**Who and why**
- Schools teach programming with robots that pupils build themselves, aged 10 and up. They want a scorpion-shaped programmable construction robot that crawls, notices something ahead and stings it.
- The buyer is a school-supply chain that reopens the price every year, and wants parts that later kits can use again.

**What it does**
- Crawls on a table at 20 mm/s or more.
- Notices an object without touching it; feels contact at the head and at the sting.
- Strikes over its head: sting stroke at least 100 mm forward, within 1 s.
- Has pincers that stay where a hand sets them.
- Has a colour touchscreen that takes a 20 N finger push, and one stop button.

**Limits**
- Standing, at every tail position: at most 350 mm high, to fit the storage shelf.
- At most 320 mm wide at any pincer setting.
- At most 750 g.
- Runs 2 h at 6 W average; charges in place from the schools' 12 V, 1 A adapters.
- Indoor use on tables and smooth floors.

**Must fit**
- The schools' building parts: 6.0 mm holes at 10.0 mm pitch in members 9.8 mm thick, and cross-shaped shafts 5.8 mm over the tips with 2.3 mm arms.

**Handling and safety**
- Pupils build it and take it apart by hand, without tools.
- The battery is reached only with a tool, and the fasteners undone for it stay attached.
- A drive that a child blocks must not overheat.
- EN 71-1 and EN IEC 62115.

**Volume and cost**
- 20,000 a year.
- Factory cost at most USD 55, boxed.

**The maker**
- A teaching-aid firm with its own toolroom, plastics moulding, printing and packing lines. Suppliers nearby do stamping, turning, die casting, springs, circuit boards, cable sets, motors and batteries.

# The design

**What the crawl and the strike ask**

Two motions need power: the crawl and the strike. The pincers only have to stay where they are set, so at USD 55 they get no motor. Each pincer has two 8-tooth gears that open its jaws together, and friction holds them.

For the crawl I allow the whole 693 g on a crank of 10 mm: 0.693 × 9.81 × 0.010 = 0.068 N m. The front feet carry only part of that weight, but the legs reach past their hips and add some back. I use 0.068 N m as the working figure.

A 12 mm brushed gearmotor, 100:1, runs at 120 rpm and gives about 0.065 N m rated and 0.25 N m stalled. A 12:20 bevel pair at 90% turns this into 0.097 N m rated, 0.37 N m peak and 72 rpm, on a shaft that runs across the body. A hobby servo would be simpler for the tail, but it cannot turn endlessly for the legs. I use the same motor module twice, so one set of tools makes both and later kits can use it.

**Walking on a grid**

The 10 mm grid is given, so nearly everything that a pupil joins stands on it. Only the front legs, with their cranks and rockers, run 2 mm further out, to clear the hangers and pins of the middle feet. The motor module is 29.8 mm square, three pitches. Its cross shaft lies 25 mm ahead of its face, which puts the shaft 30 mm ahead of the module's front side holes. Bent beams turn by 53.13°, so they follow 3-4-5 triangles and meet the grid again.

Wheels would be cheaper than legs, but a scorpion should crawl. Six driven legs need a linkage on each. I drive only the front pair: two cranks stand opposite each other, and each leg also hangs on a 30 mm rocker. The rear legs are fixed skids. One 11-hole beam across the body carries two middle feet, and the body rocks onto them in turn. They have to slide, so they are ball-ended acetal pins. The front pads have to grip, so they are TPE, with a heel of 20 mm radius that rolls through the step.

**A tail that folds**

The sting must come out ahead of the head, about 240 mm forward of the tail's root. A rigid arm for that is about 260 mm long. Drawn back by only 100 mm, its tip stands √(260² − 140²) ≈ 220 mm above a root that is itself 160 mm above the table. That is 380 mm, and the shelf allows 350.

A scissor folds instead. Its links are 7-hole beams with pivots 30 mm apart, pushed by a crank of 44.7 mm throw. Over 68° of crank the sting moves about 120 mm along the table. Drawn back, the sensor's top is the highest point, at about 305 mm.

The hard part of the stroke is the end of the return. In the last 2° the sting rises nearly 8 mm, or about 220 mm per radian. With the boom and sensor, about 35 g, all counted at the tip, that takes 0.035 × 9.81 × 0.22 = 0.076 N m before friction and the cable's drag, against 0.097 rated. The encoder has no index, so at switch-on the tail draws back slowly until its first links lie on one another, and counts from there.

**Joints for fingers**

Screws would break the no-tools rule. The joints are slit acetal pins of 5.9 mm in the 6.0 mm holes. Their barbs measure 6.6 mm across and have 35° ramps both ways, so a hand can pull them out again; I estimate 12 N. Friction pins also have pads at 6.24 mm. Pivot pins are 5.8 mm and have none.

Gears, cranks and bushes slide on cross shafts, and four small crush ribs in each hole hold them along the shaft. A crank's cross hole is 8.2 mm long. At 0.37 N m each of the four arms presses with about 46 N on some 13 mm², or 3.5 MPa, which ABS carries. Plastic running on plastic, or on the steel crank axle, is enough at 72 to 120 rpm, so there are no ball bearings.

**Drives that children block**

A pupil will push an axle into a motor. The coupler therefore has a collar and a shoulder, which run between the module's front wall and a thrust rib. The gearmotor's shaft does not bottom in the coupler, so the push goes into the housing. The coupler is glass-filled nylon, since it bears on the edge of the shaft's flat at stall. A stalled motor draws 1.1 A; a resettable fuse on the module's own board then opens within seconds.

**Power, sensing and the controller**

Two 18650 cells in series hold 7.4 × 2.2 = 16.3 Wh, which is 2.7 h at 6 W. They charge to 8.4 V, so a step-down charger works from 12 V; at 1 A it gives the pack 8.4 W of the adapter's 12. One cell would hold 8.1 Wh, only 1.4 h.

Ultrasound finds the object, because it doesn't depend on the object's colour. Two identical push switches are there to feel contact, at the head and at the sting.

The modules connect through flat six-core cables with 6P6C plugs. A plug is 9.65 mm wide, a little less than a beam. The controller has four sockets a side, all alike, and five are used. The sting's cable hangs in a slack loop, which the moving tail takes up.

The display lies in a tray with a floor of 1.5 mm. Spread over 34.5 × 36.5 mm, 20 N is 0.016 MPa, which bends that floor by less than 0.2 mm. The pack sits in a bay underneath, behind a cover whose four screws stay with it.

**Moulding it 20,000 times**

Everything that we shape in plastic is injection moulded. Beams and housings are ABS, for stiffness and close size. Pins, most gears and all axles but the steel crank axle are acetal, because it springs and slides; the bevel pinion is nylon, so that it runs against an unlike plastic. Beams have 2 mm pockets between their holes to keep the walls even.

Holes from the side need slides. Our tools draw slides square to the long arm, so the bent beam's three slanted cross holes get moulded seats and are then drilled through.

**Building and service**

The factory closes the controller, motors and sensors. The pupil fits forks and gears to the motors, then builds the chassis on the walking motor, the tower round the tail motor, and the head and arms. Legs, scissor and boom follow. The controller hangs between four posts. The left ones are a hole longer and hold it by two pins each, so the posts can't fold. Charging is done in place; to change the pack, the controller is pulled off its posts.

**Check against the brief**

- Crawl 20 mm/s: to be tested. I estimate 24 mm a turn, × 1.2 turns/s = 29 mm/s.
- Sensing ahead and at the sting: provided; range to be tested. The eyes look about 30° up and the sting ends its stroke about 250 mm above the table, so both may pass over a low object. How tall the objects are is to be asked of the buyer; for low ones, head and boom must point lower.
- Contact at the head: missed against an upright object, which meets the ultrasonic head about 20 mm before the nose switch; a wide one meets the open pincers even earlier. The switch must move forward, or get a bumper, so that it reaches past the eyes and the pincers.
- Sting stroke 100 mm: met, about 120 mm.
- Strike within 1 s: to be tested. 68° at 432°/s is 0.16 s without ramps.
- Pincers stay set: to be tested.
- Screen at 20 N: to be tested, tray and glass, under a single fingertip; the sum above spreads the push over the whole display. The stop button is there.
- Height 350 mm: met, about 305 mm with the tail drawn back, and 5 mm more with a front leg at its lowest.
- Width 320 mm: met. Each outer jaw's pivot is 95 mm out, and its far end swings 44.7 + 4.9 mm, so 289 mm at most.
- Mass 750 g: about 693 g estimated, with the steel crank axle, to be weighed.
- 2 h at 6 W: met, 2.7 h from the pack's rating.
- 12 V, 1 A charging: met by the ratings with the robot switched off; running at 6 W as well would ask more than the adapter's 12 W.
- Indoor use: grip and sliding on real tables are to be tested.
- The schools' grid and shafts: met, with 6.0 mm holes at 10.0 mm pitch in 9.8 mm beams, and shafts 5.8 mm over the tips with 2.3 mm arms.
- Building by hand: to be tested. The motor fork is among the stiffest joints, at an estimated 20 N for each of its two pins.
- Battery behind a tool: met, by four cross-recess screws. Its screws are captive; how firmly the cover's lips keep them is to be tested.
- Blocked drive: fuse fitted; heating to be tested.
- EN 71-1 and EN IEC 62115: to be tested. The scissor's closing links and the open bevel gears can trap a finger; their force at stall is to be worked out first, and a guard or a lower current limit added if it is too high.
- USD 55: not costed; the boxed cost at 20,000 a year has to be worked out before release. Two motors, hand-set pincers, plain bearings and shared parts serve it.

The crank axle overhangs its fork. If a hand holds one foot at stall, 37 N acts 37 mm outside the fork. On a section modulus of about 14 mm³ that is near 100 MPa, and acetal yields at about 65. A moulded axle could snap beside a child's fingers, and at 0.068 N m it would twist about 5° on its way to the far crank. So this axle is stainless steel, which yields above 200 MPa and twists about 0.1°. A turning shop cuts it from drawn cross-shaped bar and chamfers its ends. It adds about 13 g and some cost, still to be priced, and the blocked leg stays first on the test list. Where the legs swing past the body, the tightest gap is a leg's top at the controller's front post, an estimated 0.6 mm. Play in the pivots takes up part of it, so whether the leg swings free there is to be checked on the first build.

design.py (build123d, millimetres) builds the pieces and their assembly, and ends with product, the parts list, where each made piece names the folder of its shop programs. Its other words: bodies: what moves as one, the first standing still; joins: how the copies of a body hold; joints: a tree, each at 0 in the pose drawn; stops: copies that meet at the end of a range; loops: pins that close a linkage; couples: gears, screws, belts and cables; springs: their two ends; cables: drawn only; order: each copy with the way it comes from, and how far; show: about six seconds of the product at work; yearly: how many are made in a year; spec: the ratings, loads, sizes and flows of such a product; drives: what moves each axis; tools: tool points with their payload; balances: it walks, flies, swims or balances. Part 1 of 3:

FILE: design.py
import functools
import math
from collections import defaultdict

from build123d import *


# ---- The kit's grid
PITCH = 10
BEAM = 9.8
HALF = BEAM / 2
HOLE = 6
RECESS_D, RECESS, WAIST, LEAD_IN = 7.2, 0.8, 5.6, 0.3
SLEEVE = BEAM - RECESS - LEAD_IN  # a pin's barbs leave the bore at this depth
KEY_WINDOW, KEY_WINDOW_FLOOR = (3.2, 5.4, 0.6), 2.6  # beside a keyed hole: width, height and corner; and its floor from the middle
SLANTED_MOUTH = 8.4
END_HOLE = (4.6, 5, 1.2)  # height, width and corner of the window in a straight beam's end
RING_D, POCKET_L, POCKET_W, POCKET = 8.8, 4, 7.6, 2
CORNER_R = 2.5
SLANT = math.degrees(math.atan2(3, 4))  # bent beams meet the grid again in 3-4-5 triangles
DRAFT, CORE_DRAFT = 0.7, 0.55
LEAN = math.tan(math.radians(DRAFT))
L_ARMS = ((0, 5), (90, 3))  # direction and holes of each arm, the corner counted in both
BENT_ARMS = ((0, 6), (90 + SLANT, 4))
HANGER_HOLES, HANGER_KNEE, HANGER_NOSE = 4, 3.5, 8.5  # from its bend to the first hole and to its pin
FRAME_HOLES = (7, 5)

# ---- Pins, axles and gears
PIN_D, PIVOT_D = 5.9, 5.8
PIN_BORE, COLLAR_D, COLLAR = 4, 7, 1.6
BARB, PRELOAD = 0.3, 0.12  # how far a leg's barb and its friction pad stand beyond the hole's wall
BARB_RAMP, BARB_LAND, PIN_SHORT = 0.53, 0.04, 0.2  # ramps of 35 degrees: a pin goes in and comes out with about 12 N
SLIT_W, SLIT_L = 2.2, 8.5
JAW_WEB, JAW_SLOT, JAW_LEAF, JAW_PAD_AT = 2, 1, 14, -3.2
AXLE_D, AXLE_ARM, TIP_PLAY, ARM_PLAY = 5.8, 2.3, 0.1, 0.06  # the cross slides in its holes, and its flanks carry the torque
GRIP, RIB_W, RIB_L = 0.09, 0.25, 0.8  # four crush ribs hold a gear, crank or bush along the axle with about 25 N
LEG_GAP = 2  # the front legs run this much outside the grid, clear of the hangers and their pins
BUSH_D, BUSH_WAIST, BUSH = 9, 7.8, 4.8
MODULE, PRESSURE_ANGLE, BACKLASH = 1.25, 20, 0.25
ADDENDUM, DEDENDUM = 0.9 * MODULE, 1.2 * MODULE
WHEEL_TEETH, PINION_TEETH, JAW_TEETH = 20, 12, 8
WHEEL_R, PINION_R, GEAR_DISC = 13.1, 8.1, 1.5
FORK_REACH = 25  # motor face to cross axle
FORK_BARB = 0.4  # the fork's own pins hold about 20 N each, against the 7 N that part the gears at stall
WHEEL_BACK, PINION_BACK, WHEEL_POCKET = PITCH - 0.1, FORK_REACH - PITCH - 0.1, 1.9
PAD, PAD_L, PAD_R, PAD_DRAFT = 3, 27.8, 1, 3
HEEL_AT, HEEL_R = -5, 20  # the sole rolls on this arc through the step
STUD, STUD_D, FOOT_D, FOOT_H, FOOT_FLOOR = 7, 6.3, 9, 7, 2.5

# ---- Modular plug and socket, 6P6C (RJ12) to IEC 60603-7 and TIA-1096
PLUG_W, PLUG_H, PLUG_L = 9.65, 6.6, 15
PORT_W, PORT_H, PORT_DEPTH, PORT_PITCH = 9.9, 6.85, 10.5, 11.2
LATCH_STEPS = ((6.3, 1.5), (4, 3))  # width and height of the latch way
LATCH_LIP = 1.5
CABLE_T, STRANDS = 2.2, 3  # flat six-core cable: three pairs side by side
SOCKET_W, SOCKET_D, SOCKET_UNDER, SOCKET_OVER = 11.4, 13.4, 5, 7.6

# ---- Motor module
MOTOR_L, MOTOR_W, MOTOR_WALL = 65.4, 29.8, 1.5
MOTOR_PIN_HOLES, MOTOR_AXLE_HOLE = (-15, -55), -5
MOTOR_SCREWS = [(x, y) for x in (-25, -43) for y in (-10.7, 10.7)]
MOTOR_CRADLES = (-34, -43)
SLEEVE_D, NOSE_SLEEVE = 8.4, 9  # and the depth of the keyed holes
GEARMOTOR_AT, GEARMOTOR_L, GEARMOTOR_W, GEARMOTOR_H = -21.5, 24, 12, 10
SHAFT_D, SHAFT_FLAT, SHAFT_L = 3, 2.5, 10
MOTOR_TAB, TAB_HOLE = 5.2, 1.2
COUPLER_D, COUPLER_L, COUPLER_COLLAR = 9, 19.5, (-2.5, 5.4)  # the collar's middle and radius
COUPLER_SHOULDER, COUPLER_NECK, SHAFT_GRIP, THRUST_RIB = -11.3, 6.4, 0.03, 1.4
ENCODER_AT, ENCODER_BOARD = -50.2, 20
MOTOR_PORT = (SOCKET_UNDER - SOCKET_OVER) / 2  # the socket's body lies on the axis, clear of the pins above and below it
SMALL_BOARD = 1.2
SMALL_SCREW, SMALL_PILOT, SMALL_SEAT = 2.5, 1.7, 3  # for 2.2 tapping screws

# ---- Touch sensor: Z runs to the plunger, from the first hole of its lug
TOUCH_W, TOUCH_BACK, TOUCH_SEAM, TOUCH_FRONT, TOUCH_WALL = 19.6, -2, 21, 36.5, 1.3
TOUCH_AXIS = 15
TONGUE_IN, TONGUE, TONGUE_W = 7, 1.3, 12
TOUCH_BOARD_AT, TOUCH_BOARD = 12.8, (13.6, 16)
CATCH_AT, CATCH_Y, CATCH_W, CATCH_H = 26, 4.2, 3, 2.6
PLUNGER_D, PLUNGER_TIP, PLUNGER_TRAVEL, PLUNGER_FLANGE = 13, 42.5, 2, 1.3
TOUCH_STEP, TOUCH_TAB = (7.5, 14), (4.5, 17.5)  # the seam steps back at the corners and runs round a tab on top: half width and Z
TOUCH_PAD_AT, TOUCH_PAD, TOUCH_FLUTES = 13.5, 13, ((90, 3, 0.4), (0, 2, 0.2), (180, 2, 0.2))  # each flute's side, width and depth
SPRING_D, SPRING_WIRE, SPRING_SEAT = 10, 0.6, 38
SWITCH_W, SWITCH_H, STEM_D, STEM_TOP = 6, 4, 2.4, 8.5

# ---- Ultrasonic head: Z runs forward from the first hole of its lug
HEAD_OUTLINE = (31, 8.5, 8, 14.5)  # half width and half height at the ends, then at the crown
HEAD_BACK, HEAD_SEAM, HEAD_FACE, HEAD_WALL = 5.2, 15.5, 23.5, 1.6
HEAD_LUG, HEAD_PORT_Y, HEAD_BOARD_AT = 10, -4.2, 11.3
HEAD_SCREW_X, HEAD_POSTS = 27, [(x, y) for x in (-9, 9) for y in (-9, 9)]
HEAD_BOARD = (23.3, 7.9, 7.5, 12)
EYE_X, EYE_PAD, EYE_BORE, EYE_TUBE, EYE_RIM, EYE_DEPTH = 18, 1.3, 10.2, 12.8, 15, 6
TRANSDUCER_D, TRANSDUCER_H = 9.9, 7

# ---- Controller: the origin lies between its lowest side holes
CASE_X, CASE_Y, CASE_TOP, CASE_SEAM, CASE_BOTTOM, CASE_WALL = 44.3, 42.8, 29, -5, -11, 2
PANEL_X, PANEL_Y, PANEL_EDGE, PANEL_FLANGE = 44.9, 37.6, 27, 39.2
FLANGE_TOP = 16
FRONT_SEAM = ((16, -2), (23, 5.5))
CASE_HOLES = [(y, z) for y in (-30, 30) for z in (0, 10, 20)]
PORTS, PORT_Z = 4, 9.5
SCREEN_Y, BEZEL, BEZEL_T, SCREEN = 7, 40, 1.2, 31
BUTTON_Y, BUTTON_W, BUTTON_TRAVEL, BUTTON_FLANGE = -23, 10, 1.5, 1.2
BUTTON_PLAY = 0.2  # round the switch's stem
LAMP_Y = BUTTON_Y - 4.7  # the lamp lies under the button and shines through it
DIMPLE_AT, MICROPHONE_HOLES = 5, [(-23.5 + 2.2 * k, 15.5) for k in range(7)]
MAIN_BOARD_AT, MAIN_BOARD = PORT_Z + SOCKET_UNDER, 1.6
BUTTON_ROOF = CASE_TOP - CASE_WALL - MAIN_BOARD_AT - MAIN_BOARD
MAIN_OUTLINE, BOARD_HOLE = (34.5, 39.5, 42.3, 24), 2.7
BATTERY_PLUG, DISPLAY_PLUG, SPEAKER_PLUG = (-12, 29), (0, 26.5), (25, -16)
HATCH_AT, HATCH = (-9.5, 23.5), (18, 19)  # a finger reaches the battery's plug through the bay's roof
CASE_SCREWS = [(x, y) for x in (-24, 24) for y in (-32, 32)]
BATTERY = (37.4, 68, 19)
COVER_SCREWS, COVER_T, BASE_FLAT = [(x, y) for x in (-23, 23) for y in (-22, 22)], 1.8, 29
COVER_PROUD, COVER_RIB, COVER_LIP = 0.6, (1.3, 4.5), (1.8, 0.8)  # the ribs' width and height; the bore and thickness of the lip that keeps each screw
CAPTIVE_L, CAPTIVE_WAIST = 13, (1.5, 7)
SPEAKER_X, SPEAKER_D, SPEAKER_H, SPEAKER_AT = 32, 13, 3.5, -4
DISPLAY_FLOOR, FLEX_SLOT = 1.5, (12, 3)
DISPLAY, MODULE_SIZE, CHARGE_SIZE, CHARGE_X = (34, 36, 2.6), (30, 30, 2.6), (6, 11.5, 6), 14
FLEX_AT = SCREEN_Y + DISPLAY[1] / 2 - 2.5

UP = (Align.CENTER, Align.CENTER, Align.MIN)
DOWN = (Align.CENTER, Align.CENTER, Align.MAX)
FACES = (Pos(0, 0, HALF), Pos(0, 0, -HALF) * Rot(180, 0, 0))


def polar(length, angle):
    return Vector(length, 0).rotate(Axis.Z, angle)


def taper(height, angle=DRAFT):
    return abs(height) * math.tan(math.radians(angle))


# ======== Beams
def cross_sketch(tips=0.0, arms=0.0):
    """The section of the kit's cross axle, with so much more over its tips and across its arms."""
    with BuildSketch() as cross:
        Rectangle(2 * AXLE_D, AXLE_ARM + arms)
        Rectangle(AXLE_ARM + arms, 2 * AXLE_D)
        Circle((AXLE_D + tips) / 2, mode=Mode.INTERSECT)
    return cross.sketch


@functools.cache
def cross_room(low, high, ribs_from=None):
    """The room of a cross hole along Z, with a lead-in on its flanks and a crush rib on each inside corner.
    Two core pins meet at the ribs, in the middle. With ribs_from, one pin forms it from the top, and the ribs run from there to the bottom."""
    blind, corner, side = ribs_from is not None, (AXLE_ARM - GRIP) / 2, RIB_W + GRIP / 2
    waist = low if blind else (low + high) / 2
    levels = [(low, LEAD_IN), (low + LEAD_IN, 0)] * (not blind) + [(waist, 0), (high - LEAD_IN, 0), (high, LEAD_IN)]
    wider = lambda z: 2 * taper(z - waist, CORE_DRAFT)
    sections = [Pos(0, 0, z) * cross_sketch(TIP_PLAY + wider(z), ARM_PLAY + wider(z) + 2 * more) for z, more in levels]
    with BuildPart() as room:
        loft(sections, ruled=True)
        with Locations((0, 0, low if blind else waist - RIB_L / 2)), GridLocations(2 * corner + side, 2 * corner + side, 2, 2):
            Box(side, side, ribs_from - low if blind else RIB_L, align=UP, mode=Mode.SUBTRACT)
    return room.part


@functools.cache
def mouth():
    """The room under a face at Z = 0 where a pin goes in: the recess for its collar, and the lead-in."""
    with BuildPart() as room:
        Cylinder(RECESS_D / 2, RECESS, align=DOWN)
        with Locations((0, 0, -RECESS)):
            Cone(HOLE / 2, HOLE / 2 + LEAD_IN, LEAD_IN, align=DOWN)
    return room.part


@functools.cache
def pin_hole(waist=WAIST):
    """The room of a hole through a beam's pocketed faces, along Z: a recess and a lead-in at each mouth, and a straight waist if it has one."""
    with BuildPart() as hole:
        with BuildSketch(Plane.XZ.rotated((0, 0, 45))):
            bore = [(HOLE / 2, 0), (HOLE / 2, waist / 2), (HOLE / 2 + 0.03, SLEEVE - HALF)] if waist else [(HOLE / 2, 0), (HOLE / 2 + 0.09, SLEEVE - HALF)]
            Polygon((0, 0), *bore, (HOLE / 2 + LEAD_IN, HALF - RECESS), (RECESS_D / 2 - 0.03, HALF - RECESS), (RECESS_D / 2, HALF), (0, HALF), align=None)
            mirror(about=Plane.XZ)
        revolve()
    return hole.part


@functools.cache
def cross_hole():
    """The room of a hole through a beam's plain sides, along Y."""
    with BuildPart() as hole:
        Cylinder(HOLE / 2, BEAM, rotation=(90, 0, 90))
        with Locations(*[Rot(90, 0, 90) * face for face in FACES]):
            add(mouth())
    return hole.part


@functools.cache
def axle_hole():
    """The room of a keyed hole, along Z. The cross runs from recess to recess."""
    cross = cross_room(RECESS - HALF, HALF - RECESS)
    with BuildPart() as hole:
        add(cross)
        with Locations(*FACES):
            Cone(RECESS_D / 2 - 0.03, RECESS_D / 2, RECESS, align=DOWN)
    return hole.part


@functools.cache
def key_windows():
    """The rooms of the windows beside a keyed hole: they open only the tips of the cross, and leave its flanks whole."""
    with BuildSketch(Plane.XZ.offset(KEY_WINDOW_FLOOR)) as window:
        RectangleRounded(*KEY_WINDOW)
    return [Rot(0, 0, turn) * extrude(window.sketch, HALF - KEY_WINDOW_FLOOR, mode=Mode.PRIVATE) for turn in (0, 180)]


def pocket_sketch():
    """The waisted pocket between two holes."""
    with BuildSketch() as pocket:
        Rectangle(POCKET_L, POCKET_W)
        with GridLocations(PITCH, 0, 2, 1):
            Circle(RING_D / 2, mode=Mode.SUBTRACT)
    return pocket.sketch


def beam_outline(arms):
    with BuildSketch() as outline:
        for angle, holes in arms:
            with Locations(polar((holes - 1) * PITCH / 2, angle)):
                SlotCenterToCenter((holes - 1) * PITCH, BEAM, rotation=angle)
        if len(arms) == 2:
            bend = arms[1][0]
            mitre = polar(HALF / math.sin(math.radians(bend / 2)), 180 + bend / 2)
            Polygon((0, 0), polar(HALF, bend + 90), mitre, (0, -HALF), align=None)
            fillet(outline.vertices().sort_by_distance(mitre)[0], CORNER_R)
    return outline.sketch


def beam_rooms(arms, keyed=False):
    """A beam's upright holes, its pockets, and what is moulded in its sides. A keyed beam has its key at the end of the first arm."""
    row = lambda angle, count: [Rot(0, 0, angle) * Pos(k * PITCH, 0) for k in range(1, count)]
    key = row(*arms[0])[-1:] * keyed
    holes = [pin_hole()] + [at * (axle_hole() if at in key else pin_hole()) for arm in arms for at in row(*arm)]
    pockets = [at * Pos(-PITCH / 2, 0) * face * pocket_core() for arm in arms for at in row(*arm) for face in FACES]
    cross = [at * cross_hole() for arm in arms if arm[0] % 90 == 0 for at in row(*arm) if at not in key]
    cross += [at * window for at in key for window in key_windows()]
    cross += [cross_hole()] if len(arms) == 1 else end_windows(1, BEAM)[:1] if arms == L_ARMS else [at * slanted_mouth() for at in slanted_holes()]
    return holes, pockets, cross


def build_beam(arms, keyed=False):
    """A beam whose outline is round about its upright holes."""
    holes, pockets, cross = beam_rooms(arms, keyed)
    with BuildPart() as beam:
        extrude(beam_outline(arms), HALF, both=True)
        add(holes + pockets, mode=Mode.SUBTRACT)
        add(cross, mode=Mode.SUBTRACT)
    return beam.part


def end_windows(count, depth):
    """The room of the window in each end of a straight beam."""
    with BuildSketch(Plane.ZY) as window:
        RectangleRounded(*END_HOLE)
    return [at * extrude(window.sketch, depth, mode=Mode.PRIVATE) for at in (Pos(), Pos((count - 1) * PITCH, 0) * Rot(0, 0, 180))]


def build_straight_beam(count):
    """Its ends are round about its cross holes."""
    arms = ((0, count),)
    holes, pockets, cross = beam_rooms(arms)
    windows = end_windows(count, BEAM)
    with BuildPart() as beam:
        extrude(Plane.XZ * beam_outline(arms), HALF, both=True)
        add(holes + pockets, mode=Mode.SUBTRACT)
        add(cross, mode=Mode.SUBTRACT)
        add(windows, mode=Mode.SUBTRACT)
    return beam.part


@functools.cache
def pocket_core(depth=POCKET):
    with BuildPart() as core:
        extrude(pocket_sketch(), -depth, taper=1)
    return core.part


def make_beam_2():
    return build_straight_beam(2)


def make_beam_3():
    return build_straight_beam(3)


def make_beam_4():
    return build_straight_beam(4)


def make_beam_7():
    return build_straight_beam(7)


def make_beam_8():
    return build_straight_beam(8)


def make_beam_11():
    return build_straight_beam(11)


def slanted_holes():
    """The mouths of the cross holes in the bent beam's short arm; each place's Z points into the beam."""
    angle, count = BENT_ARMS[1]
    return [Rot(0, 0, angle) * Pos(k * PITCH, side * HALF) * Rot(side * 90, 0, 0) * Rot(0, 0, 90 + 90 * side) for k in range(1, count) for side in (-1, 1)]


@functools.cache
def slanted_mouth():
    """The collar's flat seat and the lead-in, along Z into the short arm. The mouth flares toward +X, the way that the long arm's slide draws."""
    with BuildPart() as room:
        with BuildSketch():
            with Locations(((SLANTED_MOUTH - RECESS_D) / 2, 0)):
                Circle(SLANTED_MOUTH / 2)
        with BuildSketch(Plane.XY.offset(RECESS)):
            Circle(RECESS_D / 2)
        loft(ruled=True)
        with Locations((0, 0, RECESS)):
            Cone(HOLE / 2 + LEAD_IN, HOLE / 2 - 0.12, LEAD_IN, align=UP)
    return room.part


def make_bent_beam():
    moulded = build_beam(BENT_ARMS)
    with BuildPart() as beam:
        add(moulded)
        # No slide draws at a slant, so the short arm's cross holes are drilled through between their moulded mouths
        with Locations(*slanted_holes()[::2]):
            Cylinder(HOLE / 2, BEAM, rotation=(0, 0, 90), align=UP, mode=Mode.SUBTRACT)
    return beam.part


def make_l_beam():
    return build_beam(L_ARMS)


def make_keyed_l_beam():
    return build_beam(L_ARMS, keyed=True)


def make_crank():
    return build_beam(((0, 2),), keyed=True)


def frame_layout():
    """Holes and pockets round the frame."""
    wide, high = ((n - 1) * PITCH / 2 for n in FRAME_HOLES)
    sides = [(Rot(0, 0, turn) * Pos(-along, -out), count) for turn, along, out, count in ((0, wide, high, FRAME_HOLES[0]), (90, high, wide, FRAME_HOLES[1]), (180, wide, high, FRAME_HOLES[0]), (270, high, wide, FRAME_HOLES[1]))]
    holes = [at * Pos(k * PITCH, 0) for at, count in sides for k in range(count - 1)]
    return holes, [at * Pos(PITCH / 2, 0) for at in holes], 2 * wide, 2 * high


def frame_window():
    *_, wide, high = frame_layout()
    return slab(wide - BEAM + 0.2, high - BEAM + 0.2, HALF, -HALF, 1)


def make_frame():
    holes, pockets, wide, high = frame_layout()
    with BuildPart() as frame:
        with BuildSketch():
            RectangleRounded(wide + BEAM, high + BEAM, HALF - 0.4)
        extrude(amount=HALF, both=True, taper=DRAFT)
        add(frame_window(), mode=Mode.SUBTRACT)
        with Locations(*[at * side for at in pockets for side in FACES]):
            add(pocket_core(), mode=Mode.SUBTRACT)
        with Locations(*holes):
            add(pin_hole(waist=0), mode=Mode.SUBTRACT)
    return frame.part


@functools.cache
def lug():
    """The two-hole lug by which a sensor is pinned on: holes along X, at Z = 0 and one pitch on."""
    with BuildPart() as block:
        with BuildSketch():
            with Locations((PITCH / 2, 0)):
                SlotCenterToCenter(PITCH, BEAM)
        extrude(amount=HALF, both=True, taper=DRAFT)
        with Locations(*[Pos(PITCH / 2, 0) * side for side in FACES]):
            add(pocket_core(), mode=Mode.SUBTRACT)
        with Locations((0, 0), (PITCH, 0)):
            add(pin_hole(), mode=Mode.SUBTRACT)
    return block.part.rotate(Axis.Y, -90)


# ======== Pins and axles
def beads(rise, depth, start, crest, land, end, arc=180):
    """Two beads of the hole's own size, moved apart along X: bent in by the rise, a leg passes the hole."""
    with BuildPart() as bead:
        with BuildSketch(Plane.XZ):
            Polygon((0, start), (HOLE / 2 - depth, start), (HOLE / 2, crest), (HOLE / 2, crest + land), (HOLE / 2 - depth, end), (0, end), align=None)
        revolve(revolution_arc=arc)
    return [Rot(0, 0, turn) * Pos(rise, 0) * Rot(0, 0, -arc / 2) * bead.part for turn in (0, 180)]


@functools.cache
def pin_end(d, beams, friction=False, barb=BARB):
    """A slit tube along +Z that passes so many beams. Its barbs have a ramp each way, so that a hand pulls it out again."""
    tip = beams * PITCH - PIN_SHORT
    crest = tip - BARB_RAMP - BARB_LAND
    grips = beads(barb, barb + 0.07, crest - BARB_RAMP, crest, BARB_LAND, tip)
    grips += beads(PRELOAD, 0.27, crest - 2, crest - 1.3, 1.2, crest + 0.2) if friction else []
    with BuildPart() as end:
        Cylinder(d / 2, tip, align=UP)
        chamfer(end.edges().sort_by(Axis.Z)[-1], 0.1)
        add(grips)
        Hole(PIN_BORE / 2)
        with BuildSketch(Plane.XZ):
            with Locations((0, tip)):
                SlotOverall(2 * SLIT_L, SLIT_W, rotation=90)
        extrude(amount=HOLE, both=True, mode=Mode.SUBTRACT)
    return end.part


def build_pin(beams, friction):
    """The collar lies at Z = 0, with one beam under it and the others above."""
    d = PIN_D if friction else PIVOT_D
    with BuildPart() as pin:
        Cylinder(COLLAR_D / 2, COLLAR)
        Hole(PIN_BORE / 2)
        add(pin_end(d, beams, friction))
        add(pin_end(d, 1, friction), rotation=(180, 0, 0))
    return pin.part


def make_friction_pin():
    return build_pin(1, friction=True)


def make_long_friction_pin():
    return build_pin(2, friction=True)


def make_pivot_pin():
    return build_pin(1, friction=False)


def make_long_pivot_pin():
    return build_pin(2, friction=False)


@functools.cache
def shaft(start, end):
    """A cross shaft along Z, with a lead-in at each end."""
    with BuildPart() as bar:
        with Locations((0, 0, start)):
            Cylinder(AXLE_D / 2, end - start, align=UP)
        chamfer(bar.edges().filter_by(GeomType.CIRCLE), 0.5)
        extrude(Pos(0, 0, start) * cross_sketch(), end - start, mode=Mode.INTERSECT)
    return bar.part


def build_axle(length, headed=False):
    with BuildPart() as axle:
        add(shaft(0.1, length - 0.1))
        if headed:
            with Locations((0, 0, 0.1)):
                Cylinder(COLLAR_D / 2, RECESS, align=UP)
            with Locations((0, 0, 0.1)):
                Cone(1.6, 1.2, 0.4, align=UP, mode=Mode.SUBTRACT)
    return axle.part


def make_motor_axle():
    return build_axle(25)


def make_tail_axle():
    return build_axle(30)


def make_crank_axle():
    return build_axle(90 + 2 * LEG_GAP)


def make_stop_axle():
    return build_axle(25, headed=True)


def make_long_stop_axle():
    return build_axle(40 + LEG_GAP, headed=True)


def make_jaw_pin():
    """Cross ends for gear and jaw. A web carries the torque; the two leaves beside it press on the beam's hole, and keep the jaw where it is set."""
    pads = beads(PRELOAD, 0.3, JAW_PAD_AT - 1.2, JAW_PAD_AT - 0.3, 0.6, JAW_PAD_AT + 1.2, arc=120)
    with BuildPart() as pin:
        add(shaft(0.1 - 1.5 * PITCH, 1.5 * PITCH - 0.1))
        with BuildSketch(Plane.XZ):
            Polygon((0, -HALF), (PIN_D / 2 - 0.2, -HALF), (PIN_D / 2, 0.4 - HALF), (PIN_D / 2, HALF - 0.4), (PIN_D / 2 - 0.2, HALF), (0, HALF), align=None)
        revolve()
        add(pads)
        with BuildSketch(Plane.XZ):
            with GridLocations(JAW_WEB + JAW_SLOT, 0, 2, 1):
                SlotOverall(JAW_LEAF, JAW_SLOT, rotation=90)
        extrude(amount=HOLE, both=True, mode=Mode.SUBTRACT)
    return pin.part


def make_stub_pin():
    """A friction pin that carries a stub of cross axle."""
    with BuildPart() as pin:
        add(pin_end(PIN_D, 2, friction=True))
        Cylinder(COLLAR_D / 2, 1.2, align=DOWN)
        Cylinder(COLLAR_D / 2, RECESS + 0.1, align=UP)
        add(shaft(-PITCH, 0))
    return pin.part


def build_bush(length):
    cross = cross_room(-length / 2, length / 2)
    with BuildPart() as bush:
        with BuildSketch(Plane.XZ):
            Rectangle(BUSH_D / 2, length, align=(Align.MIN, Align.CENTER))
            with Locations((BUSH_WAIST / 2 + 1.8, 0)):
                Circle(1.8, mode=Mode.SUBTRACT)
        revolve()
        add(cross, mode=Mode.SUBTRACT)
    return bush.part


def make_half_bush():
    return build_bush(BUSH)


def make_rocker_bush():
    return build_bush(BUSH + LEG_GAP)


# ======== Gears
def gap_sketch(teeth):
    """One involute tooth gap about +X, on a wheel of so many teeth round the origin."""
    pitch_r = MODULE * teeth / 2
    base_r, root_r, out_r = pitch_r * math.cos(math.radians(PRESSURE_ANGLE)), pitch_r - DEDENDUM, pitch_r + ADDENDUM + 0.1
    roll = lambda r: math.tan(a := math.acos(min(base_r / r, 1))) - a
    flank = lambda r: polar(r, math.degrees(math.pi / (2 * teeth) + BACKLASH / (4 * pitch_r) + roll(r) - roll(pitch_r)))
    start = max(base_r, root_r + 0.3)
    foot = Vector(root_r, flank(start).Y * root_r / start - 0.04)
    with BuildSketch() as gap:
        with BuildLine():
            Polyline((root_r, 0), foot, flank(start))
            ThreePointArc(flank(start), flank((start + 2 * pitch_r + out_r) / 4), flank(out_r))
            Polyline(flank(out_r), (out_r + 1, flank(out_r).Y + 0.1), (out_r + 1, 0))
            mirror(about=Plane.XZ)
        make_face()
    return gap.sketch


def bevel_gap(teeth, mate, floor):
    """A tooth gap that runs toward the apex at the origin, and ends on the gear's backing disc at Z = floor."""
    cone = math.atan2(teeth, mate)
    centre = MODULE * teeth / 2 / math.sin(cone) / math.cos(cone)
    heel = Plane((0, 0, centre), x_dir=(math.cos(cone), 0, -math.sin(cone)), z_dir=(math.sin(cone), 0, math.cos(cone))) * gap_sketch(teeth / math.cos(cone)).face()
    with BuildPart() as gap:
        loft([scale(heel, f, about=(0, 0, 0), mode=Mode.PRIVATE).face() for f in (0.55, 1.25)], ruled=True)
        split(bisect_by=Plane.XY.offset(floor), keep=Keep.BOTTOM)
    return gap.part


def build_bevel(teeth, mate, radius, back):
    """The cones' apex is the origin; the teeth face it, and the back lies at Z = back."""
    front = back - BUSH
    tip = math.tan(math.atan2(teeth, mate) + math.atan(2 * ADDENDUM / (MODULE * math.hypot(teeth, mate))))
    gap, cross = bevel_gap(teeth, mate, back - GEAR_DISC), cross_room(front, back)
    with BuildPart() as gear:
        with BuildSketch(Plane.XZ):
            Polygon((0, front), (front * tip, front), (radius, radius / tip), (radius, back - 0.4), (radius - 0.4, back), (0, back), align=None)
        revolve()
        with PolarLocations(0, teeth):
            add(gap, mode=Mode.SUBTRACT)
        add(cross, mode=Mode.SUBTRACT)
    return gear.part


def make_bevel_wheel():
    blank = build_bevel(WHEEL_TEETH, PINION_TEETH, WHEEL_R, WHEEL_BACK)
    with BuildPart() as wheel:
        add(blank)
        with BuildSketch(Plane.XY.offset(WHEEL_BACK)):
            Circle(8.6)
            Circle(4.3, mode=Mode.SUBTRACT)
            Rectangle(2 * WHEEL_R, 1.2, mode=Mode.SUBTRACT)
            Rectangle(1.2, 2 * WHEEL_R, mode=Mode.SUBTRACT)
        extrude(amount=-WHEEL_POCKET, mode=Mode.SUBTRACT)
        with BuildSketch(Plane.XY.offset(WHEEL_BACK - BUSH)):
            Circle(9.2)
            Circle(4.3, mode=Mode.SUBTRACT)
        extrude(amount=1.7, mode=Mode.SUBTRACT)
    return wheel.part


def make_bevel_pinion():
    return build_bevel(PINION_TEETH, WHEEL_TEETH, PINION_R, PINION_BACK)


def make_jaw_gear():
    pitch_r, gap, cross = MODULE * JAW_TEETH / 2, gap_sketch(JAW_TEETH), cross_room(-HALF, HALF)
    with BuildPart() as gear:
        Cylinder(pitch_r + ADDENDUM - 0.1, 0.6 * BEAM)
        Cylinder(pitch_r - 0.1, BEAM)
        with BuildSketch():
            with PolarLocations(0, JAW_TEETH, start_angle=180 / JAW_TEETH):
                add(gap)
        extrude(amount=HALF, both=True, mode=Mode.SUBTRACT)
        add(cross, mode=Mode.SUBTRACT)
    return gear.part


def cheek_rooms(side):
    """The mouths of the two holes in a fork's cheek, and the pocket between them."""
    face = Plane((side * MOTOR_W / 2, 0, 0), x_dir=(0, -1, 0), z_dir=(side, 0, 0)).location
    return [face * mouth(), face * Pos(PITCH, 0) * mouth(), face * Pos(PITCH / 2, 0) * pocket_core()]


def make_gear_fork():
    """The cross axle lies along X through the origin; the motor's face is at Y = -FORK_REACH."""
    base = -FORK_REACH + 0.1
    with BuildPart() as fork:
        with BuildSketch(Plane.YZ):
            Circle(HALF)
            Polygon((0, HALF), (base, HALF), (base, -HALF), (0, -HALF), align=None)
        extrude(amount=MOTOR_W / 2, both=True)
        with BuildSketch():
            with Locations((0, base + BEAM)):
                Rectangle(2 * PITCH + 0.2, FORK_REACH, align=(Align.CENTER, Align.MIN))
        extrude(amount=HALF, both=True, taper=-DRAFT, mode=Mode.SUBTRACT)
        with Locations(*[(x, base + HALF, z) for x in (-9, 9) for z in (HALF - 1.5, 1.5 - HALF)]):
            Box(8.4, 6.4, 3, mode=Mode.SUBTRACT)
        with Locations(*[Pos(0, y) * Rot(0, 90, 0) for y in (0, -PITCH)]):
            Cylinder(HOLE / 2, MOTOR_W, mode=Mode.SUBTRACT)
        add(cheek_rooms(-1) + cheek_rooms(1), mode=Mode.SUBTRACT)
        with Locations(Pos(0, base + HALF) * Rot(90, 0, 0)):
            Cylinder(HOLE / 2, BEAM + 1, mode=Mode.SUBTRACT)
        with Locations(*[Pos(x, base) * Rot(90, 0, 0) for x in (-PITCH, PITCH)]):
            add(pin_end(PIN_D, 1, barb=FORK_BARB))
    return fork.part


def make_leg_hanger():
    """A beam with a slanted pin of its own, which points along X from the bend."""
    arm, cored = Rot(0, 0, 180 - SLANT), HALF - 1
    length = HANGER_KNEE + (HANGER_HOLES - 1) * PITCH
    holes = [arm * Pos(HANGER_KNEE + k * PITCH, 0) for k in range(HANGER_HOLES)]
    with BuildPart() as hanger:
        with BuildSketch():
            Rectangle(HANGER_NOSE - 0.1, BEAM, align=(Align.MIN, Align.CENTER))
            with Locations(arm * Pos(length / 2, 0)):
                SlotCenterToCenter(length, BEAM)
        extrude(amount=HALF, both=True, taper=DRAFT)
        with Locations(*holes):
            add(pin_hole(waist=0), mode=Mode.SUBTRACT)
        with Locations(*[at * Pos(-PITCH / 2, 0) * face for at in holes[1:] for face in FACES]):
            add(pocket_core(cored), mode=Mode.SUBTRACT)
        with Locations(*[Pos(HANGER_NOSE / 2 - 0.2, 0) * face for face in FACES]):
            add(slab(4, 6.6, 0, -cored, 0.8), mode=Mode.SUBTRACT)
        with Locations(Pos(HANGER_NOSE, 0) * Rot(0, 90, 0) * Rot(0, 0, 90)):
            Cylinder(PIN_D / 2, 1, align=DOWN)
            add(pin_end(PIN_D, 1))
    return hanger.part


def make_foot_pad():
    with BuildPart() as pad:
        with BuildSketch():
            RectangleRounded(PAD_L, BEAM - 0.6, 2.5)
        extrude(amount=-PAD, taper=PAD_DRAFT)
        fillet(pad.edges().group_by(Axis.Z)[0], PAD_R)
        with BuildSketch(Plane.XZ):
            with Locations((HEEL_AT, -PAD)):
                Rectangle(PAD_L / 2, PAD, align=(Align.MAX, Align.MIN))
            with Locations((HEEL_AT, HEEL_R - PAD)):
                Circle(HEEL_R, mode=Mode.SUBTRACT)
        extrude(amount=BEAM, both=True, mode=Mode.SUBTRACT)
        with GridLocations(2 * PITCH, 0, 2, 1):
            add(stud())
    return pad.part


def make_foot_button():
    """A ball-ended pin, on which a middle foot slides."""
    centre = FOOT_D / 2 - FOOT_H
    with BuildPart() as button:
        with BuildSketch(Plane.XZ):
            with BuildLine():
                Polyline((0, -FOOT_H), (0, COLLAR / 2), (COLLAR_D / 2, COLLAR / 2), (COLLAR_D / 2, 0), (FOOT_D / 2, 0), (FOOT_D / 2, centre))
                RadiusArc((FOOT_D / 2, centre), (0, -FOOT_H), FOOT_D / 2)
            make_face()
        revolve()
        add(pin_end(PIN_D, 1))
        with Locations((0, 0, COLLAR / 2)):
            Hole(PIN_BORE / 2, COLLAR / 2 + FOOT_H - FOOT_FLOOR)
    return button.part


@functools.cache
def stud():
    """A hollow, soft stud that is squeezed in a pin hole."""
    with BuildPart() as plug:
        with BuildSketch(Plane.XZ):
            Polygon((1.3, 0), (STUD_D / 2 + 0.03, 0), (STUD_D / 2 - 0.03, STUD - 0.9), (HOLE / 2 - 0.4, STUD), (1.45, STUD), align=None)
        revolve()
    return plug.part


# ======== Sockets, plugs and other bought parts
def port_sketch(more=0.0):
    """The mouth of a 6P6C modular socket, latch toward +Y."""
    with BuildSketch() as port:
        Rectangle(PORT_W + more, PORT_H + more)
        for wide, high in LATCH_STEPS:
            Rectangle(wide + more, PORT_H / 2 + high + more / 2, align=(Align.CENTER, Align.MIN))
    return port.sketch


def opening_sketch(more):
    """The opening in front of a socket; it lets the latch's shoulders pass."""
    with BuildSketch() as opening:
        add(port_sketch(more))
        Rectangle(LATCH_STEPS[0][0] + more, PORT_H / 2 + LATCH_STEPS[0][1] + 0.8, align=(Align.CENTER, Align.MIN))
    return opening.sketch


def build_socket(ports):
    """The mouths lie in Z = 0 and the body under it; a latch catches behind each lip."""
    with BuildPart() as socket:
        with Locations((0, (SOCKET_OVER - SOCKET_UNDER) / 2)):
            Box(SOCKET_W + (ports - 1) * PORT_PITCH, SOCKET_OVER + SOCKET_UNDER, SOCKET_D, align=DOWN)
        with BuildSketch():
            with GridLocations(PORT_PITCH, 0, ports, 1):
                add(port_sketch())
        extrude(amount=-PORT_DEPTH, mode=Mode.SUBTRACT)
        with Locations((0, PORT_H / 2, -LATCH_LIP)), GridLocations(PORT_PITCH, 0, ports, 1):
            Box(LATCH_STEPS[0][0], 2 * LATCH_STEPS[1][1], PORT_DEPTH - LATCH_LIP, align=DOWN, mode=Mode.SUBTRACT)
    return socket.part


def make_socket():
    return build_socket(1)


def make_socket_row():
    return build_socket(PORTS)


def make_plug():
    nose, catch = 0.1 - PORT_DEPTH, -LATCH_LIP - 0.1
    latch = lambda z: PLUG_H / 2 + (z - nose) / 4
    with BuildPart() as plug:
        with Locations((0, 0, nose)):
            Box(PLUG_W, PLUG_H, PLUG_L, align=UP)
        chamfer(plug.edges().group_by(Axis.Z)[0], 0.4)
        with Locations((0, 0, nose + PLUG_L)):
            Box(STRANDS * CABLE_T + 0.4, CABLE_T + 0.4, 4, align=DOWN, mode=Mode.SUBTRACT)
        for wide, end in ((6, catch), (3.2, 5.5)):
            with BuildSketch(Plane.YZ):
                Polygon((latch(nose + 0.6), nose + 0.6), (latch(end), end), (latch(end) - 0.8, end), (latch(nose + 0.6) - 0.8, nose + 0.6), align=None)
            extrude(amount=wide / 2, both=True)
    return plug.part


def make_switch():
    with BuildPart() as case:
        Box(SWITCH_W, SWITCH_W, SWITCH_H, align=UP)
        with Locations((0, 0, SWITCH_H)):
            Hole(STEM_D / 2 + 0.05, SWITCH_H - 0.5)
    return case.part


def make_switch_stem():
    with BuildPart() as stem:
        with Locations((0, 0, STEM_TOP)):
            Cylinder(STEM_D / 2, STEM_TOP - SWITCH_H + 1.2, align=DOWN)
    return stem.part


def build_screw(length, waist=None):
    """Pan-head tapping screw 2.2, cross recess. A captive one has a waist under its head: across, and long."""
    shank = [(1.1, -waist[1]), (waist[0] / 2, -waist[1]), (waist[0] / 2, 0)] if waist else [(1.1, 0)]
    with BuildPart() as screw:
        with BuildSketch(Plane.XZ):
            Polygon((0, -length), (0.2, -length), (1.1, 1.76 - length), *shank, (2.1, 0), (2.1, 1.06), (1.4, 1.83), (0, 1.83), align=None)
        revolve()
        with Locations((0, 0, 1.83)), PolarLocations(0, 2, angular_range=180):
            Box(2.2, 0.5, 1, align=DOWN, mode=Mode.SUBTRACT)
    return screw.part


def make_screw():
    return build_screw(9.5)


def make_short_screw():
    return build_screw(6.5)


def make_captive_screw():
    return build_screw(CAPTIVE_L, CAPTIVE_WAIST)


def make_gearmotor():
    """N20 gearmotor along X, its face at X = 0, with the encoder's magnet on its rear shaft."""
    plates, can = (0, -4.5, -8), -9
    with BuildPart() as motor:
        with BuildSketch(*[Plane.YZ.offset(x) for x in plates]):
            Rectangle(GEARMOTOR_W, GEARMOTOR_H)
        extrude(amount=-1)
        with BuildSketch(Plane.YZ):
            with Locations((4.6, 3.6), (-4.6, -3.6)):
                Circle(1)
            with Locations((0, 0), (-3, 1.8), (3, -1.8)):
                Circle(2.5)
        extrude(amount=can)
        with BuildSketch(Plane.YZ.offset(can)):
            Circle(GEARMOTOR_W / 2)
            Rectangle(GEARMOTOR_W + 1, GEARMOTOR_H, mode=Mode.INTERSECT)
        extrude(amount=-GEARMOTOR_L - can)
        with BuildSketch(Plane.YZ.offset(-GEARMOTOR_L)):
            with GridLocations(2 * MOTOR_TAB, 0, 2, 1):
                Circle(0.5)
        extrude(amount=ENCODER_AT - GEARMOTOR_AT + GEARMOTOR_L + 0.1)
        with BuildSketch(Plane.XY):
            Polygon((0.7, 0), (0.7, 2), (0, 2), (0, 0), align=None)
            Polygon((-GEARMOTOR_L, 0), (-GEARMOTOR_L, 0.5), (-GEARMOTOR_L - 0.4, 0.5), (-GEARMOTOR_L - 0.4, 4), (-GEARMOTOR_L - 1.9, 4), (-GEARMOTOR_L - 1.9, 0), align=None)
        revolve(axis=Axis.X)
        with BuildSketch(Plane.YZ.offset(1)):
            Circle(SHAFT_D / 2 + 0.03)
        extrude(amount=-5, mode=Mode.SUBTRACT)
    return motor.part


def shaft_sketch(less=0.0):
    """The gearmotor's shaft, 3 mm with a flat."""
    with BuildSketch() as section:
        Circle((SHAFT_D - less) / 2)
        with Locations((0, SHAFT_FLAT - SHAFT_D / 2 - less / 2)):
            Rectangle(SHAFT_D, SHAFT_D, align=(Align.CENTER, Align.MIN), mode=Mode.SUBTRACT)
    return section.sketch


def make_gearmotor_shaft():
    with BuildPart() as out:
        with BuildSketch(Plane.YZ.offset(-3.9)):
            Circle(SHAFT_D / 2)
        extrude(amount=5.8)
        extrude(Plane.YZ * shaft_sketch(), SHAFT_L)
    return out.part


def make_transducer():
    with BuildPart() as can:
        Cylinder(TRANSDUCER_D / 2, TRANSDUCER_H, align=UP)
        with Locations((0, 0, TRANSDUCER_H)):
            Hole(TRANSDUCER_D / 2 - 0.8, 0.4)
    return can.part


def make_display():
    with BuildPart() as display:
        Box(*DISPLAY, align=DOWN)
        Box(SCREEN - 0.2, SCREEN - 0.2, BEZEL_T, align=UP)
    return display.part


def make_processor_module():
    with BuildPart() as module:
        Box(*MODULE_SIZE[:2], 1, align=UP)
        Box(MODULE_SIZE[0] - 3, MODULE_SIZE[1] - 3, MODULE_SIZE[2], align=UP)
    return module.part


def make_charging_socket():
    """DC socket 3.5 x 1.35; its mouth is at Y = 0."""
    with BuildPart() as socket:
        Box(*CHARGE_SIZE, align=(Align.CENTER, Align.MAX, Align.MIN))
        with BuildSketch(Plane.XZ):
            with Locations((0, CHARGE_SIZE[2] / 2)):
                Circle(1.95)
                Circle(0.65, mode=Mode.SUBTRACT)
        extrude(amount=8.5, mode=Mode.SUBTRACT)
    return socket.part


def make_speaker():
    with BuildPart() as speaker:
        Cylinder(SPEAKER_D / 2, 2, align=UP)
        Cylinder(SPEAKER_D / 2 - 2.5, SPEAKER_H, align=UP)
        Cone(SPEAKER_D / 2 - 1, 2, 0.9, align=UP, mode=Mode.SUBTRACT)
    return speaker.part


def make_battery():
    """Two 18650 cells side by side in a sleeve."""
    wide, long, high = BATTERY
    with BuildPart() as pack:
        with BuildSketch(Plane.XZ):
            with Locations((0, high / 2)):
                SlotOverall(wide, high)
        extrude(amount=long / 2, both=True)
        with Locations((0, 0, 0), (0, 0, high)):
            Box(2, long - 4, 1, mode=Mode.SUBTRACT)
    return pack.part


def make_plunger_spring():
    with BuildPart() as spring:
        Cylinder(SPRING_D / 2, SPRING_SEAT - TOUCH_BOARD_AT - SMALL_BOARD, align=UP)
        Hole(SPRING_D / 2 - SPRING_WIRE)
    return spring.part


def make_encoder_board():
    with BuildPart() as board:
        with BuildSketch():
            Rectangle(ENCODER_BOARD, ENCODER_BOARD)
            with GridLocations(2 * MOTOR_TAB, 0, 2, 1):
                Circle(TAB_HOLE / 2, mode=Mode.SUBTRACT)
        extrude(amount=SMALL_BOARD)
    return board.part


def make_touch_board():
    with BuildPart() as board:
        Box(*TOUCH_BOARD, SMALL_BOARD, align=UP)
    return board.part


def make_ultrasonic_board():
    with BuildPart() as board:
        with BuildSketch():
            Polygon(*octagon(*HEAD_BOARD), align=None)
        extrude(amount=SMALL_BOARD)
    return board.part


def main_board_outline():
    """A cross: the arms over the socket rows reach between the side panels' sleeves."""
    x, y, wing_x, wing_y = MAIN_OUTLINE
    quarter = [(wing_x, wing_y), (x + 1, wing_y), (x, wing_y + 1), (x, y)]
    half = quarter + [(-a, b) for a, b in reversed(quarter)]
    return half + [(-a, -b) for a, b in half]


def make_main_board():
    with BuildPart() as board:
        with BuildSketch():
            Polygon(*main_board_outline(), align=None)
            with Locations(*CASE_SCREWS):
                Circle(BOARD_HOLE / 2, mode=Mode.SUBTRACT)
        extrude(amount=MAIN_BOARD)
    return board.part


# ======== Motor module: the shaft lies along X, the face at X = 0, and the halves meet in Z = 0
@functools.cache
def post(d, start, end, angle=DRAFT):
    """A round boss or hole along Z that is d across at its start, and narrows by its draft toward its end."""
    with BuildPart() as cone:
        with BuildSketch(Plane.XY.offset(start)):
            Circle(d / 2)
        extrude(amount=end - start, taper=angle)
    return cone.part


@functools.cache
def slab(wide, long, start, end, corner=0.0):
    """A rib, block or pocket along Z, of that size at its start, that narrows by its draft toward its end."""
    less = 2 * taper(end - start)
    with BuildPart() as block:
        for z, off in ((start, 0), (end, less)):
            with BuildSketch(Plane.XY.offset(z)):
                RectangleRounded(wide - off, long - off, corner) if corner else Rectangle(wide - off, long - off)
        loft(ruled=True)
    return block.part


def motor_room():
    return Pos(-MOTOR_L / 2, 0) * slab(MOTOR_L - 2 * MOTOR_WALL, MOTOR_W - 2 * MOTOR_WALL, 0, MOTOR_WALL - MOTOR_W / 2, 0.8)


def motor_side_holes():
    """The pin holes and the keyed hole in each side of a half, as (side, room)."""
    cross = cross_room(-BEAM - 0.3, -RECESS, RIB_L - NOSE_SLEEVE)
    with BuildPart() as plain:
        Cylinder(HOLE / 2, SLEEVE + 0.3, align=DOWN)
        add(mouth())
    with BuildPart() as keyed:
        add(cross)
        Cylinder(RECESS_D / 2, RECESS, align=DOWN)
    return [(side, Pos(x, side * MOTOR_W / 2, -PITCH) * Rot(-90 * side, 0, 0) * hole.part) for side in (-1, 1) for x, hole in [(MOTOR_AXLE_HOLE, keyed)] + [(x, plain) for x in MOTOR_PIN_HOLES]]


def motor_port(lid):
    """The notch in a half's rear wall that lets the plug through."""
    return Pos(-MOTOR_L, 0) * slab(4 * MOTOR_WALL, PORT_W + 0.4, 0, -PORT_H / 2 - 0.2 - (LATCH_STEPS[1][1] + MOTOR_PORT if lid else -MOTOR_PORT))


def motor_screw_wells():
    return [Pos(*at) * post(4.9, -MOTOR_W / 2, -SMALL_SEAT) for at in MOTOR_SCREWS]


def build_motor_half(lid):
    half, floor = MOTOR_W / 2, MOTOR_WALL - MOTOR_W / 2
    buried = MOTOR_WALL / 2
    with BuildPart() as shell:
        with Locations((-MOTOR_L / 2, 0)):
            add(slab(MOTOR_L, MOTOR_W, 0, -half, 2))
        fillet(shell.edges().group_by(Axis.Z)[0], 0.8)
        add(motor_room(), mode=Mode.SUBTRACT)
        # sleeves for the kit's pins: the barbs catch behind their inner ends
        across, nose_across = SLEEVE - buried, NOSE_SLEEVE - buried
        for side in (-1, 1):
            with Locations((-(SLEEVE + buried) / 2, side * (half - buried - nose_across / 2))):
                add(slab(across, nose_across, floor - 0.1, 0))
            with Locations(*[(x, side * (half - buried - across / 2)) for x in (MOTOR_AXLE_HOLE, *MOTOR_PIN_HOLES)]):
                add(slab(SLEEVE_D, across, floor - 0.1, SLEEVE_D / 2 - PITCH))
        # a buttressed rib behind the coupler's shoulder takes the push of an axle, so that none of it reaches the gearmotor
        with Locations((COUPLER_SHOULDER - THRUST_RIB / 2, 0)):
            add(slab(THRUST_RIB, COUPLER_D + 0.4, floor - 0.1, -1.5))
        with BuildSketch(Plane.YZ.offset(COUPLER_SHOULDER)):
            Circle(COUPLER_NECK / 2 + 0.15)
        extrude(amount=-THRUST_RIB, mode=Mode.SUBTRACT)
        with Locations(((COUPLER_SHOULDER + GEARMOTOR_AT) / 2, 0)):
            add(slab(COUPLER_SHOULDER - GEARMOTOR_AT - THRUST_RIB, THRUST_RIB, floor - 0.1, -COUPLER_NECK / 2 - 0.5))
        # ribs that cradle the gearmotor, and that take the push of a plug on its board
        with Locations(*[(x, 0) for x in MOTOR_CRADLES]):
            add(slab(1.4, MOTOR_W - MOTOR_WALL, floor - 0.1, 0))
            add(slab(3, GEARMOTOR_W + 0.16, 0, -GEARMOTOR_H / 2), mode=Mode.SUBTRACT)
        with Locations((GEARMOTOR_AT + 0.7, 0)):
            add(slab(1.4, 9, floor - 0.1, -2.6))
        with Locations((ENCODER_AT + SMALL_BOARD + 0.7, 0)):
            add(slab(1.4, 9, floor - 0.1, 1.5 - ENCODER_BOARD / 2))
        with Locations(*MOTOR_SCREWS):
            add(post(7.2 if lid else 5.8, floor - 0.1, 0))
            if lid:
                Cylinder(SMALL_SCREW / 2, 2 * SMALL_SEAT, mode=Mode.SUBTRACT)
                Cylinder(1.9, 2.2, mode=Mode.SUBTRACT)
            else:
                add(post(3.6, 0, 1, 5))
                add(post(SMALL_PILOT + 0.15, 1, floor + 2, CORE_DRAFT), mode=Mode.SUBTRACT)
        if lid:
            add(motor_screw_wells(), mode=Mode.SUBTRACT)
        with BuildSketch(Plane.YZ):
            Circle(COUPLER_D / 2 + 0.125)
        extrude(amount=-MOTOR_WALL - 0.5, mode=Mode.SUBTRACT)
        with Locations(*[Pos(0, side * PITCH) * Rot(0, 90, 0) for side in (-1, 1)]):
            Cylinder(HOLE / 2, SLEEVE + 0.1, align=DOWN, mode=Mode.SUBTRACT)
            add(mouth(), mode=Mode.SUBTRACT)
        add(motor_port(lid), mode=Mode.SUBTRACT)
        add([room for _, room in motor_side_holes()], mode=Mode.SUBTRACT)
    return shell.part


def make_motor_box():
    return build_motor_half(lid=False)


def make_motor_lid():
    return build_motor_half(lid=True)


def make_coupler():
    """A cross socket in front, the shaft's flat behind. It runs in the motor's front wall, and its collar and its shoulder keep it between that wall and the thrust rib; the shaft does not bottom in it."""
    middle, radius = COUPLER_COLLAR
    front, back = middle + 0.7, middle - 0.7
    cross = Plane.YZ * cross_room(-PITCH, 0, RIB_L + 0.4 - PITCH)
    shaft_room = [Plane.YZ.offset(x) * shaft_sketch(less) for x, less in ((-COUPLER_L, SHAFT_GRIP - 2 * LEAD_IN), (LEAD_IN - COUPLER_L, SHAFT_GRIP), (GEARMOTOR_AT + SHAFT_L + 0.4, SHAFT_GRIP))]
    with BuildPart() as coupler:
        with BuildSketch():
            Polygon((0, 0), (0, COUPLER_D / 2), (front, COUPLER_D / 2), (front, radius), (back, radius), (back, COUPLER_D / 2), (COUPLER_SHOULDER, COUPLER_D / 2),
                    (COUPLER_SHOULDER, COUPLER_NECK / 2), (-COUPLER_L, COUPLER_NECK / 2), (-COUPLER_L, 0), align=None)
        revolve(axis=Axis.X)
        add(cross, mode=Mode.SUBTRACT)
        loft(shaft_room, ruled=True, mode=Mode.SUBTRACT)
    return coupler.part


# ======== Touch sensor
def touch_back_room():
    return slab(2 * TONGUE_IN, TOUCH_W - 2 * TOUCH_WALL, TOUCH_SEAM, TOUCH_BACK + TOUCH_WALL, 0.6)


def touch_front_room():
    return slab(TOUCH_W - 2 * TOUCH_WALL, 2 * TONGUE_IN, TOUCH_SEAM, TOUCH_FRONT - TOUCH_WALL, 0.6)


@functools.cache
def touch_steps():
    """The rooms above and below the side pads in which the front reaches back past the seam."""
    (x, z), (tab, tip), out = TOUCH_STEP, TOUCH_TAB, TOUCH_W / 2 + 1
    with BuildPart() as steps:
        with BuildSketch(Plane.XZ.offset(x)):
            Polygon((out, TOUCH_SEAM), (out, z), (x, z), (tab, tip), (0, tip), (0, TOUCH_SEAM), align=None)
            mirror(about=Plane.YZ)
        extrude(amount=out - x)
        split(bisect_by=Plane((0, -x, TOUCH_SEAM), z_dir=(0, -1, LEAN)))
        mirror(about=Plane.XZ)
    return steps.part

def touch_flutes(end):
    """The shallow flutes along a half's top and sides, from the seam to its end."""
    less = taper(end - TOUCH_SEAM)
    return [Rot(0, 0, side) * Pos(TOUCH_W / 2 - less - deep + 1, 0) * slab(2, wide + 2 * less, end, TOUCH_SEAM) for side, wide, deep in TOUCH_FLUTES]


def make_touch_back():
    stop = TOUCH_FRONT - TOUCH_WALL - PLUNGER_FLANGE - PLUNGER_TRAVEL
    outside, steps, flutes = TONGUE_IN + TONGUE, touch_steps(), touch_flutes(TOUCH_BACK)
    with BuildPart() as back:
        add(slab(TOUCH_W, TOUCH_W, TOUCH_SEAM, TOUCH_BACK, 1.5))
        fillet(back.edges().group_by(Axis.Z)[0], 0.8)
        add([steps, *flutes], mode=Mode.SUBTRACT)
        with Locations((0, -TOUCH_AXIS)):
            add(lug())
        with BuildSketch(Plane.YZ):
            with Locations((-TOUCH_W / 2 - 0.3, PITCH / 2)):
                Rectangle(2, PITCH + 3)
        extrude(amount=2.8, both=True)
        add(touch_back_room(), mode=Mode.SUBTRACT)
        # two tongues carry the catches and end the plunger's stroke
        with BuildSketch(Plane.XZ):
            Polygon((TONGUE_IN, TOUCH_SEAM), (outside, TOUCH_SEAM), (outside - 0.05, stop), (TONGUE_IN + 0.12, stop), align=None)
            mirror(about=Plane.YZ)
        extrude(amount=TONGUE_W / 2, both=True)
        with BuildSketch(*[Plane.XZ.offset(y - CATCH_W / 2 + 0.1) for y in (-CATCH_Y, CATCH_Y)]):
            Polygon((outside - 0.3, CATCH_AT), (outside + 0.6, CATCH_AT), (outside + 0.6, CATCH_AT + 0.6), (outside - 0.3, CATCH_AT + CATCH_H), align=None)
            mirror(about=Plane.YZ)
        extrude(amount=CATCH_W - 0.2)
        # a square pad stands in a recess on each side
        with Locations(*[(side * TOUCH_W / 2, 0, TOUCH_PAD_AT) for side in (-1, 1)]):
            Box(2, TOUCH_PAD + 2.4, TOUCH_PAD + 2, mode=Mode.SUBTRACT)
        with Locations(*[(side * (TOUCH_W / 2 - 0.7), 0, TOUCH_PAD_AT) for side in (-1, 1)]):
            Box(0.8, TOUCH_PAD, TOUCH_PAD)
        extrude(Pos(0, 0, TOUCH_BACK) * opening_sketch(0.3), TOUCH_WALL, mode=Mode.SUBTRACT)
    return back.part


def make_touch_front():
    board, steps, flutes = TOUCH_BOARD_AT + SMALL_BOARD, touch_steps(), touch_flutes(TOUCH_FRONT) + touch_flutes(TOUCH_BACK)
    with BuildPart() as front:
        add(slab(TOUCH_W, TOUCH_W, TOUCH_SEAM, TOUCH_BACK, 1.5))
        add(steps, mode=Mode.INTERSECT)
        add(slab(TOUCH_W, TOUCH_W, TOUCH_SEAM, TOUCH_FRONT, 1.5))
        fillet(front.edges().group_by(Axis.Z)[-1], 0.8)
        add(flutes, mode=Mode.SUBTRACT)
        add(touch_front_room(), mode=Mode.SUBTRACT)
        # two tongues enter the back and hold the board down
        with Locations(*[(0, side * (TONGUE_IN + TONGUE / 2)) for side in (-1, 1)]):
            add(slab(TONGUE_W, TONGUE, TOUCH_SEAM, board))
        with Locations((0, 0, TOUCH_FRONT)):
            Hole(PLUNGER_D / 2 + 0.15, TOUCH_WALL)
        with Locations(*[(0, y, CATCH_AT - 0.05) for y in (-CATCH_Y, CATCH_Y)]):
            Box(TOUCH_W, CATCH_W, CATCH_H, align=UP, mode=Mode.SUBTRACT)
    return front.part


def make_plunger():
    face, socket = TOUCH_FRONT - TOUCH_WALL, TOUCH_BOARD_AT + SMALL_BOARD + STEM_TOP
    with BuildPart() as plunger:
        with BuildSketch(Plane.XZ):
            with BuildLine():
                Polyline((2.6, PLUNGER_TIP), (2.3, SPRING_SEAT + 1), (0, SPRING_SEAT + 1), (0, socket), (STEM_D / 2 - 0.02, socket), (STEM_D / 2 - 0.02, socket - 2), (2.3, socket - 2), (2.5, SPRING_SEAT - 2), (3.4, SPRING_SEAT),
                         (SPRING_D / 2 + 0.2, SPRING_SEAT), (SPRING_D / 2 + 0.3, face - PLUNGER_FLANGE), (PLUNGER_D / 2, face - PLUNGER_FLANGE), (PLUNGER_D / 2 - 0.06, SPRING_SEAT))
                RadiusArc((PLUNGER_D / 2 - 0.06, SPRING_SEAT), (3.5, PLUNGER_TIP), -5.2)
                Line((3.5, PLUNGER_TIP), (2.6, PLUNGER_TIP))
            make_face()
        revolve()
        with BuildSketch(Plane.XY.offset(face)):
            RectangleRounded(2 * (TONGUE_IN + TONGUE) - 0.4, 2 * TONGUE_IN - 0.7, 1.5)
            Circle(SPRING_D / 2 + 0.6, mode=Mode.SUBTRACT)
        extrude(amount=-PLUNGER_FLANGE)
        with PolarLocations(PLUNGER_D / 2 - 1.2, 4):
            add(slab(3.4, 1.8, PLUNGER_TIP, SPRING_SEAT + 1), mode=Mode.SUBTRACT)
    return plunger.part


# ======== Ultrasonic head
def octagon(x, end, crown, y):
    return [(x, -end), (x, end), (crown, y), (-crown, y), (-x, end), (-x, -end), (-crown, -y), (crown, -y)]


def head_body(*levels):
    """The head's outline, lofted through levels of (z, how far inside the seam's outline)."""
    x, end, crown, y = HEAD_OUTLINE
    with BuildPart() as body:
        for z, inside in levels:
            with BuildSketch(Plane.XY.offset(z)) as level:
                Polygon(*octagon(x - inside, end - 0.77 * inside, crown - 0.13 * inside, y - inside), align=None)
                fillet(level.vertices(), 1.5)
        loft(ruled=True)
    return body.part


def head_back_rooms():
    port = Pos(0, HEAD_PORT_Y + (SOCKET_UNDER - SOCKET_OVER) / 2)
    return [head_body((HEAD_SEAM, HEAD_WALL), (HEAD_BACK + HEAD_WALL, HEAD_WALL + 0.3)), port * slab(SOCKET_W + 0.5, SOCKET_UNDER + SOCKET_OVER + 0.5, HEAD_BACK + HEAD_WALL, HEAD_BOARD_AT - SOCKET_D)]


def head_front_room():
    return head_body((HEAD_SEAM, HEAD_WALL), (HEAD_FACE - 3.6, HEAD_WALL + 0.2), (HEAD_FACE - HEAD_WALL, HEAD_WALL + 1.6))


def head_screw_wells():
    return [Pos(side * HEAD_SCREW_X, 0) * post(4.7, HEAD_BACK - 3, HEAD_SEAM - 2) for side in (-1, 1)]
